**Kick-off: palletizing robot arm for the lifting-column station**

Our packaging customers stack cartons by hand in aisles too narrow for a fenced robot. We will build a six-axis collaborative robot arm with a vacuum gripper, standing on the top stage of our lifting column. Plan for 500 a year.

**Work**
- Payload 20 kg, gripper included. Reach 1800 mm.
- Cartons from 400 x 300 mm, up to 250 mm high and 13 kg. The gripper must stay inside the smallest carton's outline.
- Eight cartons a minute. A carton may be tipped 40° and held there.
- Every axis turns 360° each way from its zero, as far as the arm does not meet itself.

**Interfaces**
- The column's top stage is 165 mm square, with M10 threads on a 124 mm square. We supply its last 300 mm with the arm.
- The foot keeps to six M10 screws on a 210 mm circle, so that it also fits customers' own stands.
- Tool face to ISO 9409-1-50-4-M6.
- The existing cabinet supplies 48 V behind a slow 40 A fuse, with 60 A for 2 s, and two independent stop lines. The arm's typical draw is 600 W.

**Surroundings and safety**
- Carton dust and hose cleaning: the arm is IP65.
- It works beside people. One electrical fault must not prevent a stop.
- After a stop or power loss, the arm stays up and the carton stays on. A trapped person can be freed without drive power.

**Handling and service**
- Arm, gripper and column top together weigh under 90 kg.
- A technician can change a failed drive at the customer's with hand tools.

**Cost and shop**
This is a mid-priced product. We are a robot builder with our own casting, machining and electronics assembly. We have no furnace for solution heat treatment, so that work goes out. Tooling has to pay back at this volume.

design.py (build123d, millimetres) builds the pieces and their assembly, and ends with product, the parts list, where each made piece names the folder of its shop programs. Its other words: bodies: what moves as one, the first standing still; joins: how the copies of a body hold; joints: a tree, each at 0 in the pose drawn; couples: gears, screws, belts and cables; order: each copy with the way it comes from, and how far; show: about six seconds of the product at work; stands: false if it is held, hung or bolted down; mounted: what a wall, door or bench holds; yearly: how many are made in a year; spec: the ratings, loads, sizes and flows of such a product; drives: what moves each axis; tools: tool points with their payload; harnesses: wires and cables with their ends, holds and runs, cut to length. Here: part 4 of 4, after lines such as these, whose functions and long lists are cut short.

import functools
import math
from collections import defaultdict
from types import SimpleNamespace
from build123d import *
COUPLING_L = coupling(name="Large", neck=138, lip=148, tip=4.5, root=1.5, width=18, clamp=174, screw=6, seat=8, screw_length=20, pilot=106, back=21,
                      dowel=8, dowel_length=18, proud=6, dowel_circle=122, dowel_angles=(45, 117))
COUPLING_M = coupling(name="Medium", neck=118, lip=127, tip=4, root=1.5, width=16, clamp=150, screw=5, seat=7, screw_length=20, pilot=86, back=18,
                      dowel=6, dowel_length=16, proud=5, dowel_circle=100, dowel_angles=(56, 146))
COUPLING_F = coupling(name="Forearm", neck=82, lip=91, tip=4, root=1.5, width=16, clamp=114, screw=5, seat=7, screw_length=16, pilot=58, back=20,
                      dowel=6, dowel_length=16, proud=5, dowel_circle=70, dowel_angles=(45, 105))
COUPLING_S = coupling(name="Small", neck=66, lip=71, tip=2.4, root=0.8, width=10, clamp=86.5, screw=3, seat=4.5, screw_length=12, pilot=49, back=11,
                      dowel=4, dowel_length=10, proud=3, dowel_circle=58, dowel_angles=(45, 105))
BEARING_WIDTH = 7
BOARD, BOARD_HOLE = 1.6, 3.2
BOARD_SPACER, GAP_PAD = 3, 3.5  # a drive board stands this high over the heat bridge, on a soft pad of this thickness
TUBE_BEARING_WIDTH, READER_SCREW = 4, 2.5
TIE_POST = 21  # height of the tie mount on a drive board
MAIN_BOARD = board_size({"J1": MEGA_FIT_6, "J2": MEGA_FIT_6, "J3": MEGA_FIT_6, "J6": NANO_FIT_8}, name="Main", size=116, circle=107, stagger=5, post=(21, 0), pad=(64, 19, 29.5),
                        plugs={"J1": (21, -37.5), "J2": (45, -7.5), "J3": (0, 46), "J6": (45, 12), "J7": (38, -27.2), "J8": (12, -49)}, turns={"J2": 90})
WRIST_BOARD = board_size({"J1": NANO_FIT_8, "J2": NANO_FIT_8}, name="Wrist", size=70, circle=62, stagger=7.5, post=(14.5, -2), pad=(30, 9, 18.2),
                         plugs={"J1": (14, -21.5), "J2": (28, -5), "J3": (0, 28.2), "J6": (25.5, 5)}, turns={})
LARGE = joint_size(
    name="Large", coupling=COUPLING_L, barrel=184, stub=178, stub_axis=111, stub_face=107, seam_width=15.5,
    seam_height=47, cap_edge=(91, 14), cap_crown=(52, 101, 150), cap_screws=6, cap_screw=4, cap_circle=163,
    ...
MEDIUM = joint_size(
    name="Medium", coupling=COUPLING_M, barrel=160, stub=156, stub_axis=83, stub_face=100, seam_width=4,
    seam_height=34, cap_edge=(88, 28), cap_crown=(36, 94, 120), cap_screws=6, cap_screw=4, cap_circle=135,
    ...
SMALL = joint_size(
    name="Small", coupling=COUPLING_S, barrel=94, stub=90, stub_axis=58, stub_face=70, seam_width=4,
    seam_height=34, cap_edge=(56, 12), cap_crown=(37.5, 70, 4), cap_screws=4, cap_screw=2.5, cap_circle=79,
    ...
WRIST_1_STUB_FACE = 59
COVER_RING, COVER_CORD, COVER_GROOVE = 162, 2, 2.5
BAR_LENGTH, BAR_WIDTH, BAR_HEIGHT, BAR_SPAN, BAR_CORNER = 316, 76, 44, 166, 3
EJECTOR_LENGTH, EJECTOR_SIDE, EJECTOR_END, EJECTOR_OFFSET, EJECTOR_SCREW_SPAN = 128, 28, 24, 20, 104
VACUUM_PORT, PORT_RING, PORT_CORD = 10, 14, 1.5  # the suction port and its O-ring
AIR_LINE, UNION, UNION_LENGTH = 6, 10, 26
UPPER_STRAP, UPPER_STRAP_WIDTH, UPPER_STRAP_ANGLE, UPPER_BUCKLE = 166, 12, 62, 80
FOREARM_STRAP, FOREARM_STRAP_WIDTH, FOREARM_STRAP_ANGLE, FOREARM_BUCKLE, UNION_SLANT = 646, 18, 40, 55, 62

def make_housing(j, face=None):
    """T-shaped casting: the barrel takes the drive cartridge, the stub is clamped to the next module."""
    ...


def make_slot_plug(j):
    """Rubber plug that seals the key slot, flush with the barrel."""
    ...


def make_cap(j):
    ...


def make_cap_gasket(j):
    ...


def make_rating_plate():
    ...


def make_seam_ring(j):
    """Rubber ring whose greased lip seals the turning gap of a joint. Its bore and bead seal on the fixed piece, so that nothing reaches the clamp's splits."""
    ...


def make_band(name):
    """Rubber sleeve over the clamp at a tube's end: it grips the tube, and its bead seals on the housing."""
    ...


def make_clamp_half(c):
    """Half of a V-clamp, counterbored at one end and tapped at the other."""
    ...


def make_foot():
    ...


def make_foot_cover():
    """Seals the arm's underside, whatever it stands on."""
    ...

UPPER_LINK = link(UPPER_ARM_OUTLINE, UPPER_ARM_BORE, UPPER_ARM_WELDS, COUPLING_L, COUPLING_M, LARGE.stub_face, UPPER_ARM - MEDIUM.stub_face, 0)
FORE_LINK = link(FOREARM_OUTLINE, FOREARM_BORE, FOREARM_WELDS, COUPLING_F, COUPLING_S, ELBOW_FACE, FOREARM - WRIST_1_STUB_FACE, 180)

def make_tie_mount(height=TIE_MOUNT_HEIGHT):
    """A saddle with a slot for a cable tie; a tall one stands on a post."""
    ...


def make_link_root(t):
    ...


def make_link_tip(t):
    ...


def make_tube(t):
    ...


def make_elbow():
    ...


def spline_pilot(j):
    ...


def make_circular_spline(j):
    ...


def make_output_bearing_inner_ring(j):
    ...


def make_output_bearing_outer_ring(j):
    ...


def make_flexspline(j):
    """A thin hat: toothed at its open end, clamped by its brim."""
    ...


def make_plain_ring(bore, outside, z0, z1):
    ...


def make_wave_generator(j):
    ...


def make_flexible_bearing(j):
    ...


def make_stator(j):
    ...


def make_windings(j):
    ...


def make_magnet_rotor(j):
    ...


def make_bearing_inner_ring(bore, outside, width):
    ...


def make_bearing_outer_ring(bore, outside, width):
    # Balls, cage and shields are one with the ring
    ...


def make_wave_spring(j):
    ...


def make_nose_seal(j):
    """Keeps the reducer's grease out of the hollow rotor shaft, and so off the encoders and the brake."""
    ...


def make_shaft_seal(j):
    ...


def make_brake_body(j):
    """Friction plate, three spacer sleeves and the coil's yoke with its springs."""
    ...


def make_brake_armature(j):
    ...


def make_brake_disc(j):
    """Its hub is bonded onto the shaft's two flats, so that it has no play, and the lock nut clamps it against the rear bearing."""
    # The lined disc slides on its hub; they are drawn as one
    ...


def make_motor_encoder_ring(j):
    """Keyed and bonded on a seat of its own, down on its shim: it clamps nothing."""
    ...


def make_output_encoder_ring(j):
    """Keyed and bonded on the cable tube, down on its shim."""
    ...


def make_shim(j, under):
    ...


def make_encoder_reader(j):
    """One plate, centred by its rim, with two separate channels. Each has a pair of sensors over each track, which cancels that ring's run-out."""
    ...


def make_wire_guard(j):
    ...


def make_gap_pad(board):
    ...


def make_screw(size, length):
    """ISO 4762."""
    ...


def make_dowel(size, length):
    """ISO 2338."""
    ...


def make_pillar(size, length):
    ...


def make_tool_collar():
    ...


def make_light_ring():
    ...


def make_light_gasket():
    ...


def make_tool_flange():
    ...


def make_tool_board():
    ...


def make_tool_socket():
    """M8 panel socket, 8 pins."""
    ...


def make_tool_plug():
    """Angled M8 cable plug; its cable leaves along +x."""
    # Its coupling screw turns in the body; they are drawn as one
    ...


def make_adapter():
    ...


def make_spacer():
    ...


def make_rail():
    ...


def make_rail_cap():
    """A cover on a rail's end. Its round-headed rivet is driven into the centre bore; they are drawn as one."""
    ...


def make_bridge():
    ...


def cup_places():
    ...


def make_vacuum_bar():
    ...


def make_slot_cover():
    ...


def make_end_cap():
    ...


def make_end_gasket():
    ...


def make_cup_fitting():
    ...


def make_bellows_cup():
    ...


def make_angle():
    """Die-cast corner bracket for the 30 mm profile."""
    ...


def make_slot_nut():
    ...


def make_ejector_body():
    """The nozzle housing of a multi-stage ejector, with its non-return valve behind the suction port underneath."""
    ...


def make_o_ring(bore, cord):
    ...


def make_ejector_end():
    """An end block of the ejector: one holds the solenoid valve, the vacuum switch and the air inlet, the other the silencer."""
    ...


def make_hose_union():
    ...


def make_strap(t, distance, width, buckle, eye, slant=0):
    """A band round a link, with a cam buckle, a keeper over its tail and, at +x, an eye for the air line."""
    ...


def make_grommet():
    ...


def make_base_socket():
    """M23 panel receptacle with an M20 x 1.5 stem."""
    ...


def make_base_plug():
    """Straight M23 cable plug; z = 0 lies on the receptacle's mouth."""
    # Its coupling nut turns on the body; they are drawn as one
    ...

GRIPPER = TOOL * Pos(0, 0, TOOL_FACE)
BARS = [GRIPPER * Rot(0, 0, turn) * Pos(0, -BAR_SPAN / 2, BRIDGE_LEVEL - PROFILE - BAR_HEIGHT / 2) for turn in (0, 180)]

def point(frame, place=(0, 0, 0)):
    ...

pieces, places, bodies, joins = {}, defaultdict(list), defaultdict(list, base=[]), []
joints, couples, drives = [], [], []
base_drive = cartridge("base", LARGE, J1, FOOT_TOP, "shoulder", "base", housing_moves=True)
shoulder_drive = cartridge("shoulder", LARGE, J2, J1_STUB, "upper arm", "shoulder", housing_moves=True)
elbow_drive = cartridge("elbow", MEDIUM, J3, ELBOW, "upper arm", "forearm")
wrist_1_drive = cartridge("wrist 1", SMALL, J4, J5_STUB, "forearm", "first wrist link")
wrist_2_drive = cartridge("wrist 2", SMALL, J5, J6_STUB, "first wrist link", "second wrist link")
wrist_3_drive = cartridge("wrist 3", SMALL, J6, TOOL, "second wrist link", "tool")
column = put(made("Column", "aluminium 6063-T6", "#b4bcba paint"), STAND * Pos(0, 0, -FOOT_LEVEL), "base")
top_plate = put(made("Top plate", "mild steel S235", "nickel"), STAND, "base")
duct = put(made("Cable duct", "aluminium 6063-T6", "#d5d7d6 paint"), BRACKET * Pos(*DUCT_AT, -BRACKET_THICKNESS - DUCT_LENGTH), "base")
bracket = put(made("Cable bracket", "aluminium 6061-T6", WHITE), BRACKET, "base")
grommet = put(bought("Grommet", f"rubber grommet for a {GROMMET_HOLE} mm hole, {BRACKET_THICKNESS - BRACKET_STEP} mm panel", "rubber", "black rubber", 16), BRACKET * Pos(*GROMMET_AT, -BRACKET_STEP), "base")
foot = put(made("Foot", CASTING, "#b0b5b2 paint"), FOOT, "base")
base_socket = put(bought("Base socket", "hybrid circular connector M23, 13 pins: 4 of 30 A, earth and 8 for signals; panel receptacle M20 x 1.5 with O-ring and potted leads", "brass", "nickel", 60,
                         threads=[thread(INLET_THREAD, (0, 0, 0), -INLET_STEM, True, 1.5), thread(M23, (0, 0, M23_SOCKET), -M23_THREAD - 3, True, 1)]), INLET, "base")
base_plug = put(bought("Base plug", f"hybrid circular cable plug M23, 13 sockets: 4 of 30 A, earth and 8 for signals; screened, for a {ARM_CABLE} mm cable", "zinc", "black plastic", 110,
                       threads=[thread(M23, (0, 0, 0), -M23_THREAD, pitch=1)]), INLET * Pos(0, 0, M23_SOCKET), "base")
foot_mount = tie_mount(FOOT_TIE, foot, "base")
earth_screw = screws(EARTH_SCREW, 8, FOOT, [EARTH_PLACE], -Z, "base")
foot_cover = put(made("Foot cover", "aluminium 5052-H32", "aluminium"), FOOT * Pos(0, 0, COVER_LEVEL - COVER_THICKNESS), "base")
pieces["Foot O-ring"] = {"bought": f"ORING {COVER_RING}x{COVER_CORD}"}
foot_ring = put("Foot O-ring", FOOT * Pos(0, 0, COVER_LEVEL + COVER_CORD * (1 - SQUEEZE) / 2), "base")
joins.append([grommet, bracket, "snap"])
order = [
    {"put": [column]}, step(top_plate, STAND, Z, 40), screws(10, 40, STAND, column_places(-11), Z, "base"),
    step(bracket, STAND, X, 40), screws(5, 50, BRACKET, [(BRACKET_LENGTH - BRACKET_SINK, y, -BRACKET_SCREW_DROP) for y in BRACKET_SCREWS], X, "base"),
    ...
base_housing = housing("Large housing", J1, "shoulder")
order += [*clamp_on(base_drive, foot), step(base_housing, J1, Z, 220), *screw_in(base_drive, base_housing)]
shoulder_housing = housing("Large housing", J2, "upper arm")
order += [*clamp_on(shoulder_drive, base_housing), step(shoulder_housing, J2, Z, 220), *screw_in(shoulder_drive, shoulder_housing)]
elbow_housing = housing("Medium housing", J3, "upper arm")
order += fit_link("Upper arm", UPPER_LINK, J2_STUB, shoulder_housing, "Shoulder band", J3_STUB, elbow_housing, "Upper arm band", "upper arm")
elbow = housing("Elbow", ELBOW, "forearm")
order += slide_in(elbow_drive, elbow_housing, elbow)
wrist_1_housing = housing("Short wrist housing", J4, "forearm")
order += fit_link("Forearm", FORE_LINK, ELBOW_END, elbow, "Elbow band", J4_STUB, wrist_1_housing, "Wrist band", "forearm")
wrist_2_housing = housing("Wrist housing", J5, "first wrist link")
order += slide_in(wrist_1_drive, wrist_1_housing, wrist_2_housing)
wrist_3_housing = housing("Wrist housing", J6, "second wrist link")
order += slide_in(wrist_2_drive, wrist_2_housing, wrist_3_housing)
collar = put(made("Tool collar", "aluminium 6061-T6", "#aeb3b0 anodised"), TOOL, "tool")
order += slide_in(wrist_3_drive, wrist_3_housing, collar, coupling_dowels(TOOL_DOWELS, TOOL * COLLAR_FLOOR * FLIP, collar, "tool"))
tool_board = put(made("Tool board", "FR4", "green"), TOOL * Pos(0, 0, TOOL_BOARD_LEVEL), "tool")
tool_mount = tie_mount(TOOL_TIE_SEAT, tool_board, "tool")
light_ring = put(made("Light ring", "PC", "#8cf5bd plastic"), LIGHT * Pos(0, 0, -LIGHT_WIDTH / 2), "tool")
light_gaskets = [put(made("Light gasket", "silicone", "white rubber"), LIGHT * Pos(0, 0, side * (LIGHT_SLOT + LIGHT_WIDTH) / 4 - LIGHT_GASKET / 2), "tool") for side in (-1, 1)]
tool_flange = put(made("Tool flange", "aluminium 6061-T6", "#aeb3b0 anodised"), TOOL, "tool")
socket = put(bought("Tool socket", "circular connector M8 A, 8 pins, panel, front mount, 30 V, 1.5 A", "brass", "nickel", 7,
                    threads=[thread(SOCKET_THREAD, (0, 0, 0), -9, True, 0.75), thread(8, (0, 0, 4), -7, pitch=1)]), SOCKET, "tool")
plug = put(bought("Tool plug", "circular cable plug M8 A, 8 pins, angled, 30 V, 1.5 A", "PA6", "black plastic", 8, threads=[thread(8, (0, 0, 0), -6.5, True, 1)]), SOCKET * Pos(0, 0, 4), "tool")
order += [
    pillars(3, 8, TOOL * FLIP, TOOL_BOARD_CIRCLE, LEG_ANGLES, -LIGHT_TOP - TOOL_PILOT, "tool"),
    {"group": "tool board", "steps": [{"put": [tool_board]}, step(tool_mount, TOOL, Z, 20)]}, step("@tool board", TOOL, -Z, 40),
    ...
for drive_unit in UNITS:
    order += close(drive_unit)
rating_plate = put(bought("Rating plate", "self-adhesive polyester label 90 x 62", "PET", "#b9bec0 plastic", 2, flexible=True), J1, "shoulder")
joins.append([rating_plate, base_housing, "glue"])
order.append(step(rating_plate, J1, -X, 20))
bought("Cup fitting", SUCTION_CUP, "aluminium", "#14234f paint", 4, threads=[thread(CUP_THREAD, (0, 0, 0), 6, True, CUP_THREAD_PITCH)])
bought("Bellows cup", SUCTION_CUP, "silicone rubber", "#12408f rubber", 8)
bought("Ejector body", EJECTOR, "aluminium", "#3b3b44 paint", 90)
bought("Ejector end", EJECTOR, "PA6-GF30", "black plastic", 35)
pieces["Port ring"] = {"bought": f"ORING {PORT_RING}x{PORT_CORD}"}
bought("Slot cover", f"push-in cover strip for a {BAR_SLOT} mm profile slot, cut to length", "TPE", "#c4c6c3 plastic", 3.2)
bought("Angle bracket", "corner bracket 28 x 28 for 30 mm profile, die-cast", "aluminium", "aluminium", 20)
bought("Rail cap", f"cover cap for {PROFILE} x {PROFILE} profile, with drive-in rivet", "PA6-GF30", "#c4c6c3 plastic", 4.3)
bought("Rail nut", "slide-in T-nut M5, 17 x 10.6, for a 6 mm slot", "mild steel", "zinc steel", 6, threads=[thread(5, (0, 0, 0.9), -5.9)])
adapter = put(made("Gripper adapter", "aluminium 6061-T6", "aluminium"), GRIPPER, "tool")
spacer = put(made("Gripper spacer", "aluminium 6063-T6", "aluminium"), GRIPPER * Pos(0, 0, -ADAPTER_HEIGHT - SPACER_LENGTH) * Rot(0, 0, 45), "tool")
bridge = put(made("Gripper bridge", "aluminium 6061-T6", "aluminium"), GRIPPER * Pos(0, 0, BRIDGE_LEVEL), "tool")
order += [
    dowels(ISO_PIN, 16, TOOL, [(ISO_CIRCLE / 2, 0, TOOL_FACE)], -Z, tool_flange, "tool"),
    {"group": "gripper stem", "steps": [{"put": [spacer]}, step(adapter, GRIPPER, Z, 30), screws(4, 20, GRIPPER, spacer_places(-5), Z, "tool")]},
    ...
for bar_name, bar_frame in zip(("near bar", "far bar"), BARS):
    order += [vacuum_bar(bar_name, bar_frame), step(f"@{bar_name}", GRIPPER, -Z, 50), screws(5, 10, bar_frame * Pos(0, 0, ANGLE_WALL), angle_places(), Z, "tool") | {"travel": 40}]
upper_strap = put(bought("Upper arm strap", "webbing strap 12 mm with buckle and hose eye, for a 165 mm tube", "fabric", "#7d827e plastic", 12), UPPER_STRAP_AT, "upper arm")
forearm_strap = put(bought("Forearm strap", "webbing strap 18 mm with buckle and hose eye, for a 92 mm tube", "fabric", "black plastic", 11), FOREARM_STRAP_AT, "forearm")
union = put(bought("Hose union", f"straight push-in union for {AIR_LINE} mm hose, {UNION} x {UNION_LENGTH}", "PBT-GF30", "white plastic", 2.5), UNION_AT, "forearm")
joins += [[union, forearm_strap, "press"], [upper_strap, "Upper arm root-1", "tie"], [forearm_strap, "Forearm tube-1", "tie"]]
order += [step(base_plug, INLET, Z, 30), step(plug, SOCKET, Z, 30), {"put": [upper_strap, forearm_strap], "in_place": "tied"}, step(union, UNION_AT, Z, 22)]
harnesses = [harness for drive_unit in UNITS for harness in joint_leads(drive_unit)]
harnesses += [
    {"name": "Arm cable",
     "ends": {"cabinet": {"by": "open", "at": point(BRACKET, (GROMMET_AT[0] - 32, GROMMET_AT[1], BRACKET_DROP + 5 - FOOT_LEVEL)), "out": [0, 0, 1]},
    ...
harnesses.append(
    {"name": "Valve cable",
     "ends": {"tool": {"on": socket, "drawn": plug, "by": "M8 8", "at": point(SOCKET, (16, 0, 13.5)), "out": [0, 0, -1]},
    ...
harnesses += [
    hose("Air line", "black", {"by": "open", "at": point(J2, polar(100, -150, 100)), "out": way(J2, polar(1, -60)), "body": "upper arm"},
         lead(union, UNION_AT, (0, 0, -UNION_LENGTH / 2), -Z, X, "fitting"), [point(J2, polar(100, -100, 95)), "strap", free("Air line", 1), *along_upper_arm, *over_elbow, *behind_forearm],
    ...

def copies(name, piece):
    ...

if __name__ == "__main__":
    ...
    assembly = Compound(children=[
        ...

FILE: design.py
        places["Foot"][0] * make_foot(),  # Foot-1
        places["Foot cover"][0] * make_foot_cover(),  # Foot cover-1
        *copies("Large housing", make_housing(LARGE)),  # Large housing
        *copies("Large clamp half", make_clamp_half(COUPLING_L)),  # Large clamp half
        *copies("Large seam ring", make_seam_ring(LARGE)),  # Large seam ring
        places["Medium housing"][0] * make_housing(MEDIUM),  # Medium housing-1
        places["Upper arm root"][0] * make_link_root(UPPER_LINK),  # Upper arm root-1
        places["Upper arm tube"][0] * make_tube(UPPER_LINK),  # Upper arm tube-1
        places["Upper arm tip"][0] * make_link_tip(UPPER_LINK),  # Upper arm tip-1
        places["Shoulder band"][0] * make_band("Shoulder band"),  # Shoulder band-1
        *copies("Medium clamp half", make_clamp_half(COUPLING_M)),  # Medium clamp half
        places["Upper arm band"][0] * make_band("Upper arm band"),  # Upper arm band-1
        places["Elbow"][0] * make_elbow(),  # Elbow-1
        places["Medium seam ring"][0] * make_seam_ring(MEDIUM),  # Medium seam ring-1
        places["Short wrist housing"][0] * make_housing(SMALL, WRIST_1_STUB_FACE),  # Short wrist housing-1
        places["Forearm root"][0] * make_link_root(FORE_LINK),  # Forearm root-1
        places["Forearm tube"][0] * make_tube(FORE_LINK),  # Forearm tube-1
        places["Forearm tip"][0] * make_link_tip(FORE_LINK),  # Forearm tip-1
        *copies("Forearm clamp half", make_clamp_half(COUPLING_F)),  # Forearm clamp half
        places["Elbow band"][0] * make_band("Elbow band"),  # Elbow band-1
        *copies("Small clamp half", make_clamp_half(COUPLING_S)),  # Small clamp half
        places["Wrist band"][0] * make_band("Wrist band"),  # Wrist band-1
        *copies("Wrist housing", make_housing(SMALL)),  # Wrist housing
        *copies("Small seam ring", make_seam_ring(SMALL)),  # Small seam ring
        places["Medium slot plug"][0] * make_slot_plug(MEDIUM),  # Medium slot plug-1
        *copies("Small slot plug", make_slot_plug(SMALL)),  # Small slot plug
        places["Tool collar"][0] * make_tool_collar(),  # Tool collar-1
        places["Tool board"][0] * make_tool_board(),  # Tool board-1
        places["Light ring"][0] * make_light_ring(),  # Light ring-1
        *copies("Light gasket", make_light_gasket()),  # Light gasket
        places["Tool flange"][0] * make_tool_flange(),  # Tool flange-1
        *copies("Large cap gasket", make_cap_gasket(LARGE)),  # Large cap gasket
        *copies("Large cap", make_cap(LARGE)),  # Large cap
        places["Medium cap gasket"][0] * make_cap_gasket(MEDIUM),  # Medium cap gasket-1
        places["Medium cap"][0] * make_cap(MEDIUM),  # Medium cap-1
        *copies("Small cap gasket", make_cap_gasket(SMALL)),  # Small cap gasket
        *copies("Small cap", make_cap(SMALL)),  # Small cap
        places["Gripper adapter"][0] * make_adapter(),  # Gripper adapter-1
        places["Gripper spacer"][0] * make_spacer(),  # Gripper spacer-1
        places["Gripper bridge"][0] * make_bridge(),  # Gripper bridge-1
        *copies("Cross rail", make_rail()),  # Cross rail
        *copies("Vacuum bar", make_vacuum_bar()),  # Vacuum bar
        *copies("End gasket", make_end_gasket()),  # End gasket
        *copies("End cap", make_end_cap()),  # End cap
        *copies("Large stator", make_stator(LARGE)),  # Large stator
        *copies("Large windings", make_windings(LARGE)),  # Large windings
        *copies("Large magnet rotor", make_magnet_rotor(LARGE)),  # Large magnet rotor
        *copies("Large circular spline", make_circular_spline(LARGE)),  # Large circular spline
        *copies("Large output bearing inner ring", make_output_bearing_inner_ring(LARGE)),  # Large output bearing inner ring
        *copies("Large output bearing outer ring", make_output_bearing_outer_ring(LARGE)),  # Large output bearing outer ring
        *copies("Large flexspline", make_flexspline(LARGE)),  # Large flexspline
        *copies("Large wave generator", make_wave_generator(LARGE)),  # Large wave generator
        *copies("Large wave generator bearing", make_flexible_bearing(LARGE)),  # Large wave generator bearing
        *copies("Large rotor bearing inner ring", make_bearing_inner_ring(LARGE.journal, LARGE.bearing, BEARING_WIDTH)),  # Large rotor bearing inner ring
        *copies("Large rotor bearing outer ring", make_bearing_outer_ring(LARGE.journal, LARGE.bearing, BEARING_WIDTH)),  # Large rotor bearing outer ring
        *copies("Large wave spring", make_wave_spring(LARGE)),  # Large wave spring
        *copies("Large tube bearing inner ring", make_bearing_inner_ring(LARGE.tube, LARGE.tube_bearing, TUBE_BEARING_WIDTH)),  # Large tube bearing inner ring
        *copies("Large tube bearing outer ring", make_bearing_outer_ring(LARGE.tube, LARGE.tube_bearing, TUBE_BEARING_WIDTH)),  # Large tube bearing outer ring
        *copies("Large spline O-ring", make_o_ring(spline_pilot(LARGE), LARGE.cords[0])),  # Large spline O-ring
        *copies("Large brim O-ring", make_o_ring(LARGE.brim, LARGE.cords[1])),  # Large brim O-ring
        *copies("Large shaft seal", make_shaft_seal(LARGE)),  # Large shaft seal
        *copies("Large nose seal", make_nose_seal(LARGE)),  # Large nose seal
        *copies("Large brake body", make_brake_body(LARGE)),  # Large brake body
        *copies("Large brake armature", make_brake_armature(LARGE)),  # Large brake armature
        *copies("Large brake disc", make_brake_disc(LARGE)),  # Large brake disc
        *copies("Large motor encoder ring", make_motor_encoder_ring(LARGE)),  # Large motor encoder ring
        *copies("Large output encoder ring", make_output_encoder_ring(LARGE)),  # Large output encoder ring
        *copies("Large encoder reader", make_encoder_reader(LARGE)),  # Large encoder reader
        *copies("Large wire guard", make_wire_guard(LARGE)),  # Large wire guard
        *copies("Main gap pad", make_gap_pad(MAIN_BOARD)),  # Main gap pad
        *copies("Board spacer", make_plain_ring(BOARD_HOLE, 6, 0, BOARD_SPACER)),  # Board spacer
        *copies("Tall tie mount", make_tie_mount(TIE_POST)),  # Tall tie mount
        places["Medium stator"][0] * make_stator(MEDIUM),  # Medium stator-1
        places["Medium windings"][0] * make_windings(MEDIUM),  # Medium windings-1
        places["Medium magnet rotor"][0] * make_magnet_rotor(MEDIUM),  # Medium magnet rotor-1
        places["Medium circular spline"][0] * make_circular_spline(MEDIUM),  # Medium circular spline-1
        places["Medium output bearing inner ring"][0] * make_output_bearing_inner_ring(MEDIUM),  # Medium output bearing inner ring-1
        places["Medium output bearing outer ring"][0] * make_output_bearing_outer_ring(MEDIUM),  # Medium output bearing outer ring-1
        places["Medium flexspline"][0] * make_flexspline(MEDIUM),  # Medium flexspline-1
        places["Medium wave generator"][0] * make_wave_generator(MEDIUM),  # Medium wave generator-1
        places["Medium wave generator bearing"][0] * make_flexible_bearing(MEDIUM),  # Medium wave generator bearing-1
        *copies("Medium rotor bearing inner ring", make_bearing_inner_ring(MEDIUM.journal, MEDIUM.bearing, BEARING_WIDTH)),  # Medium rotor bearing inner ring
        *copies("Medium rotor bearing outer ring", make_bearing_outer_ring(MEDIUM.journal, MEDIUM.bearing, BEARING_WIDTH)),  # Medium rotor bearing outer ring
        places["Medium wave spring"][0] * make_wave_spring(MEDIUM),  # Medium wave spring-1
        places["Medium tube bearing inner ring"][0] * make_bearing_inner_ring(MEDIUM.tube, MEDIUM.tube_bearing, TUBE_BEARING_WIDTH),  # Medium tube bearing inner ring-1
        places["Medium tube bearing outer ring"][0] * make_bearing_outer_ring(MEDIUM.tube, MEDIUM.tube_bearing, TUBE_BEARING_WIDTH),  # Medium tube bearing outer ring-1
        places["Medium spline O-ring"][0] * make_o_ring(spline_pilot(MEDIUM), MEDIUM.cords[0]),  # Medium spline O-ring-1
        places["Medium brim O-ring"][0] * make_o_ring(MEDIUM.brim, MEDIUM.cords[1]),  # Medium brim O-ring-1

        places["Medium shaft seal"][0] * make_shaft_seal(MEDIUM),  # Medium shaft seal-1
        places["Medium nose seal"][0] * make_nose_seal(MEDIUM),  # Medium nose seal-1
        places["Medium brake body"][0] * make_brake_body(MEDIUM),  # Medium brake body-1
        places["Medium brake armature"][0] * make_brake_armature(MEDIUM),  # Medium brake armature-1
        places["Medium brake disc"][0] * make_brake_disc(MEDIUM),  # Medium brake disc-1
        places["Medium motor encoder ring"][0] * make_motor_encoder_ring(MEDIUM),  # Medium motor encoder ring-1
        places["Medium output encoder ring"][0] * make_output_encoder_ring(MEDIUM),  # Medium output encoder ring-1
        places["Medium encoder reader"][0] * make_encoder_reader(MEDIUM),  # Medium encoder reader-1
        *copies("Medium wire guard", make_wire_guard(MEDIUM)),  # Medium wire guard
        *copies("Small stator", make_stator(SMALL)),  # Small stator
        *copies("Small windings", make_windings(SMALL)),  # Small windings
        *copies("Small magnet rotor", make_magnet_rotor(SMALL)),  # Small magnet rotor
        *copies("Small circular spline", make_circular_spline(SMALL)),  # Small circular spline
        *copies("Small output bearing inner ring", make_output_bearing_inner_ring(SMALL)),  # Small output bearing inner ring
        *copies("Small output bearing outer ring", make_output_bearing_outer_ring(SMALL)),  # Small output bearing outer ring
        *copies("Small flexspline", make_flexspline(SMALL)),  # Small flexspline
        *copies("Small wave generator", make_wave_generator(SMALL)),  # Small wave generator
        *copies("Small wave generator bearing", make_flexible_bearing(SMALL)),  # Small wave generator bearing
        *copies("Small rotor bearing inner ring", make_bearing_inner_ring(SMALL.journal, SMALL.bearing, BEARING_WIDTH)),  # Small rotor bearing inner ring
        *copies("Small rotor bearing outer ring", make_bearing_outer_ring(SMALL.journal, SMALL.bearing, BEARING_WIDTH)),  # Small rotor bearing outer ring
        *copies("Small wave spring", make_wave_spring(SMALL)),  # Small wave spring
        *copies("Small tube bearing inner ring", make_bearing_inner_ring(SMALL.tube, SMALL.tube_bearing, TUBE_BEARING_WIDTH)),  # Small tube bearing inner ring
        *copies("Small tube bearing outer ring", make_bearing_outer_ring(SMALL.tube, SMALL.tube_bearing, TUBE_BEARING_WIDTH)),  # Small tube bearing outer ring
        *copies("Small spline O-ring", make_o_ring(spline_pilot(SMALL), SMALL.cords[0])),  # Small spline O-ring
        *copies("Small brim O-ring", make_o_ring(SMALL.brim, SMALL.cords[1])),  # Small brim O-ring
        *copies("Small shaft seal", make_shaft_seal(SMALL)),  # Small shaft seal
        *copies("Small nose seal", make_nose_seal(SMALL)),  # Small nose seal
        *copies("Small brake body", make_brake_body(SMALL)),  # Small brake body
        *copies("Small brake armature", make_brake_armature(SMALL)),  # Small brake armature
        *copies("Small brake disc", make_brake_disc(SMALL)),  # Small brake disc
        *copies("Small motor encoder ring", make_motor_encoder_ring(SMALL)),  # Small motor encoder ring
        *copies("Small output encoder ring", make_output_encoder_ring(SMALL)),  # Small output encoder ring
        *copies("Small encoder reader", make_encoder_reader(SMALL)),  # Small encoder reader
        *copies("Small wire guard", make_wire_guard(SMALL)),  # Small wire guard
        *copies("Wrist gap pad", make_gap_pad(WRIST_BOARD)),  # Wrist gap pad
        *copies("Large motor ring shim", make_shim(LARGE, "motor")),  # Large motor ring shim
        *copies("Large output ring shim", make_shim(LARGE, "output")),  # Large output ring shim
        places["Medium motor ring shim"][0] * make_shim(MEDIUM, "motor"),  # Medium motor ring shim-1
        places["Medium output ring shim"][0] * make_shim(MEDIUM, "output"),  # Medium output ring shim-1
        *copies("Small motor ring shim", make_shim(SMALL, "motor")),  # Small motor ring shim
        *copies("Small output ring shim", make_shim(SMALL, "output")),  # Small output ring shim
        places["Foot O-ring"][0] * make_o_ring(COVER_RING, COVER_CORD),  # Foot O-ring-1
        places["Grommet"][0] * make_grommet(),  # Grommet-1
        places["Base socket"][0] * make_base_socket(),  # Base socket-1
        places["Base plug"][0] * make_base_plug(),  # Base plug-1
        *copies("Tie mount", make_tie_mount()),  # Tie mount
        places["Tool socket"][0] * make_tool_socket(),  # Tool socket-1
        places["Tool plug"][0] * make_tool_plug(),  # Tool plug-1
        places["Rating plate"][0] * make_rating_plate(),  # Rating plate-1
        *copies("Rail cap", make_rail_cap()),  # Rail cap
        *copies("Rail nut", make_slot_nut()),  # Rail nut
        *copies("Angle bracket", make_angle()),  # Angle bracket
        *copies("Slot cover", make_slot_cover()),  # Slot cover
        *copies("Cup fitting", make_cup_fitting()),  # Cup fitting
        *copies("Bellows cup", make_bellows_cup()),  # Bellows cup
        *copies("Ejector body", make_ejector_body()),  # Ejector body
        *copies("Ejector end", make_ejector_end()),  # Ejector end
        *copies("Port ring", make_o_ring(PORT_RING, PORT_CORD)),  # Port ring
        places["Upper arm strap"][0] * make_strap(UPPER_LINK, UPPER_STRAP, UPPER_STRAP_WIDTH, UPPER_BUCKLE, AIR_LINE),  # Upper arm strap-1
        places["Forearm strap"][0] * make_strap(FORE_LINK, FOREARM_STRAP, FOREARM_STRAP_WIDTH, FOREARM_BUCKLE, UNION - 0.6, UNION_SLANT),  # Forearm strap-1
        places["Hose union"][0] * make_hose_union(),  # Hose union-1
        *copies("Screw M3x16", make_screw(3, 16)),  # Screw M3x16
        *copies("Screw M5x50", make_screw(5, 50)),  # Screw M5x50
        *copies("Screw M5x35", make_screw(5, 35)),  # Screw M5x35
        *copies("Screw M2.5x5", make_screw(2.5, 5)),  # Screw M2.5x5
        *copies("Screw M3x30", make_screw(3, 30)),  # Screw M3x30
        *copies("Screw M3x10", make_screw(3, 10)),  # Screw M3x10
        *copies("Screw M4x40", make_screw(4, 40)),  # Screw M4x40
        *copies("Screw M5x30", make_screw(5, 30)),  # Screw M5x30
        *copies("Screw M3x25", make_screw(3, 25)),  # Screw M3x25
        *copies("Screw M2.5x12", make_screw(2.5, 12)),  # Screw M2.5x12
        *copies("Screw M2.5x25", make_screw(2.5, 25)),  # Screw M2.5x25
        *copies("Screw M3x20", make_screw(3, 20)),  # Screw M3x20
        places["Screw M4x8"][0] * make_screw(4, 8),  # Screw M4x8-1
        *copies("Screw M3x8", make_screw(3, 8)),  # Screw M3x8
        *copies("Screw M10x40", make_screw(10, 40)),  # Screw M10x40
        *copies("Screw M4x20", make_screw(4, 20)),  # Screw M4x20
        *copies("Dowel 8x18", make_dowel(8, 18)),  # Dowel 8x18
        *copies("Screw M10x35", make_screw(10, 35)),  # Screw M10x35
        *copies("Screw M6x20", make_screw(6, 20)),  # Screw M6x20
        *copies("Screw M6x40", make_screw(6, 40)),  # Screw M6x40
        *copies("Pillar M4x95", make_pillar(4, 95)),  # Pillar M4x95
        *copies("Dowel 6x16", make_dowel(6, 16)),  # Dowel 6x16
        *copies("Screw M5x20", make_screw(5, 20)),  # Screw M5x20
        *copies("Pillar M4x75", make_pillar(4, 75)),  # Pillar M4x75
        *copies("Screw M5x16", make_screw(5, 16)),  # Screw M5x16
        *copies("Dowel 4x10", make_dowel(4, 10)),  # Dowel 4x10
        *copies("Dowel 3x8", make_dowel(3, 8)),  # Dowel 3x8
        *copies("Screw M3x12", make_screw(3, 12)),  # Screw M3x12
        *copies("Pillar M2.5x65", make_pillar(2.5, 65)),  # Pillar M2.5x65
        *copies("Pillar M3x8", make_pillar(3, 8)),  # Pillar M3x8
        *copies("Screw M3x5", make_screw(3, 5)),  # Screw M3x5
        *copies("Sealing screw M4x40", make_screw(4, 40)),  # Sealing screw M4x40
        *copies("Sealing screw M4x10", make_screw(4, 10)),  # Sealing screw M4x10
        *copies("Sealing screw M2.5x6", make_screw(2.5, 6)),  # Sealing screw M2.5x6
        *copies("Screw M6x16", make_screw(6, 16)),  # Screw M6x16
        *copies("Screw M5x12", make_screw(5, 12)),  # Screw M5x12
        *copies("Screw M4x30", make_screw(4, 30)),  # Screw M4x30
        *copies("Screw M5x10", make_screw(5, 10)),  # Screw M5x10
    ])

product = {
    "name": "Six-axis collaborative palletizing arm, 20 kg, with vacuum gripper",
    "yearly": 500,
    "pieces": pieces,
    "bodies": dict(bodies),
    "joins": joins,
    "joints": joints,
    "couples": couples,
    "drives": drives,
    # A full carton on this gripper hangs 500 mm from wrist 2, on an axis 128 mm beside wrist 1. That joint bears 29 N m tool-down, and its rated 64 at a tilt of 25 degrees,
    # up to which it may work without end. Tipped to 45 degrees and held there it bears 84: its motor gives 104, its reducer's repeated peak is 120, and its brake holds 161.
    "tools": [{"on": tool_flange, "at": point(GRIPPER), "payload_kg": 20}],
    "harnesses": harnesses,
    "order": order,
    "stands": False,
    "mounted": [column],
    "show": [
        {"move": {"shoulder": 14, "elbow": 2, "wrist 1": 16}, "seconds": 1},
        {"move": {"shoulder": -12, "elbow": -8, "wrist 1": -20, "wrist 3": -90}, "seconds": 1},
        {"move": {"base": -100, "wrist 3": -180}, "seconds": 1.4},
        {"move": {"shoulder": 28, "elbow": -34, "wrist 1": -6, "wrist 3": 0}, "seconds": 1.2},
        {"move": {"shoulder": -8, "elbow": -14, "wrist 1": -22, "wrist 2": 45, "wrist 3": 180}, "seconds": 1},
        {"move": {"base": 0, "shoulder": 0, "elbow": 0, "wrist 1": 0, "wrist 2": 0, "wrist 3": 0}, "seconds": 1.2},
    ],
    "spec": {
        "grams": 60000 + 5500 + 12000,  # the arm; the gripper and the stand are estimates
        "volts": 48,
        "watts": 600,
        "ip": 65,  # of the arm
        "flows": [{"of": "air", "bar": 0.7, "in": point(BARS[0], cup_places()[0]), "out": point(BARS[0], (0, -EJECTOR_OFFSET, BAR_HEIGHT / 2 + 5)), "bore": 3}],  # suction, from a cup to its ejector
        "loads": [{"on": tool_flange, "newtons": 200, "way": [0, 0, -1], "at": point(GRIPPER)}, {"on": bridge, "newtons": 200, "way": [0, 0, -1]}],
        "mates": [[tool_flange, "PCD 50"], [foot, "PCD 210"]],
    },
}
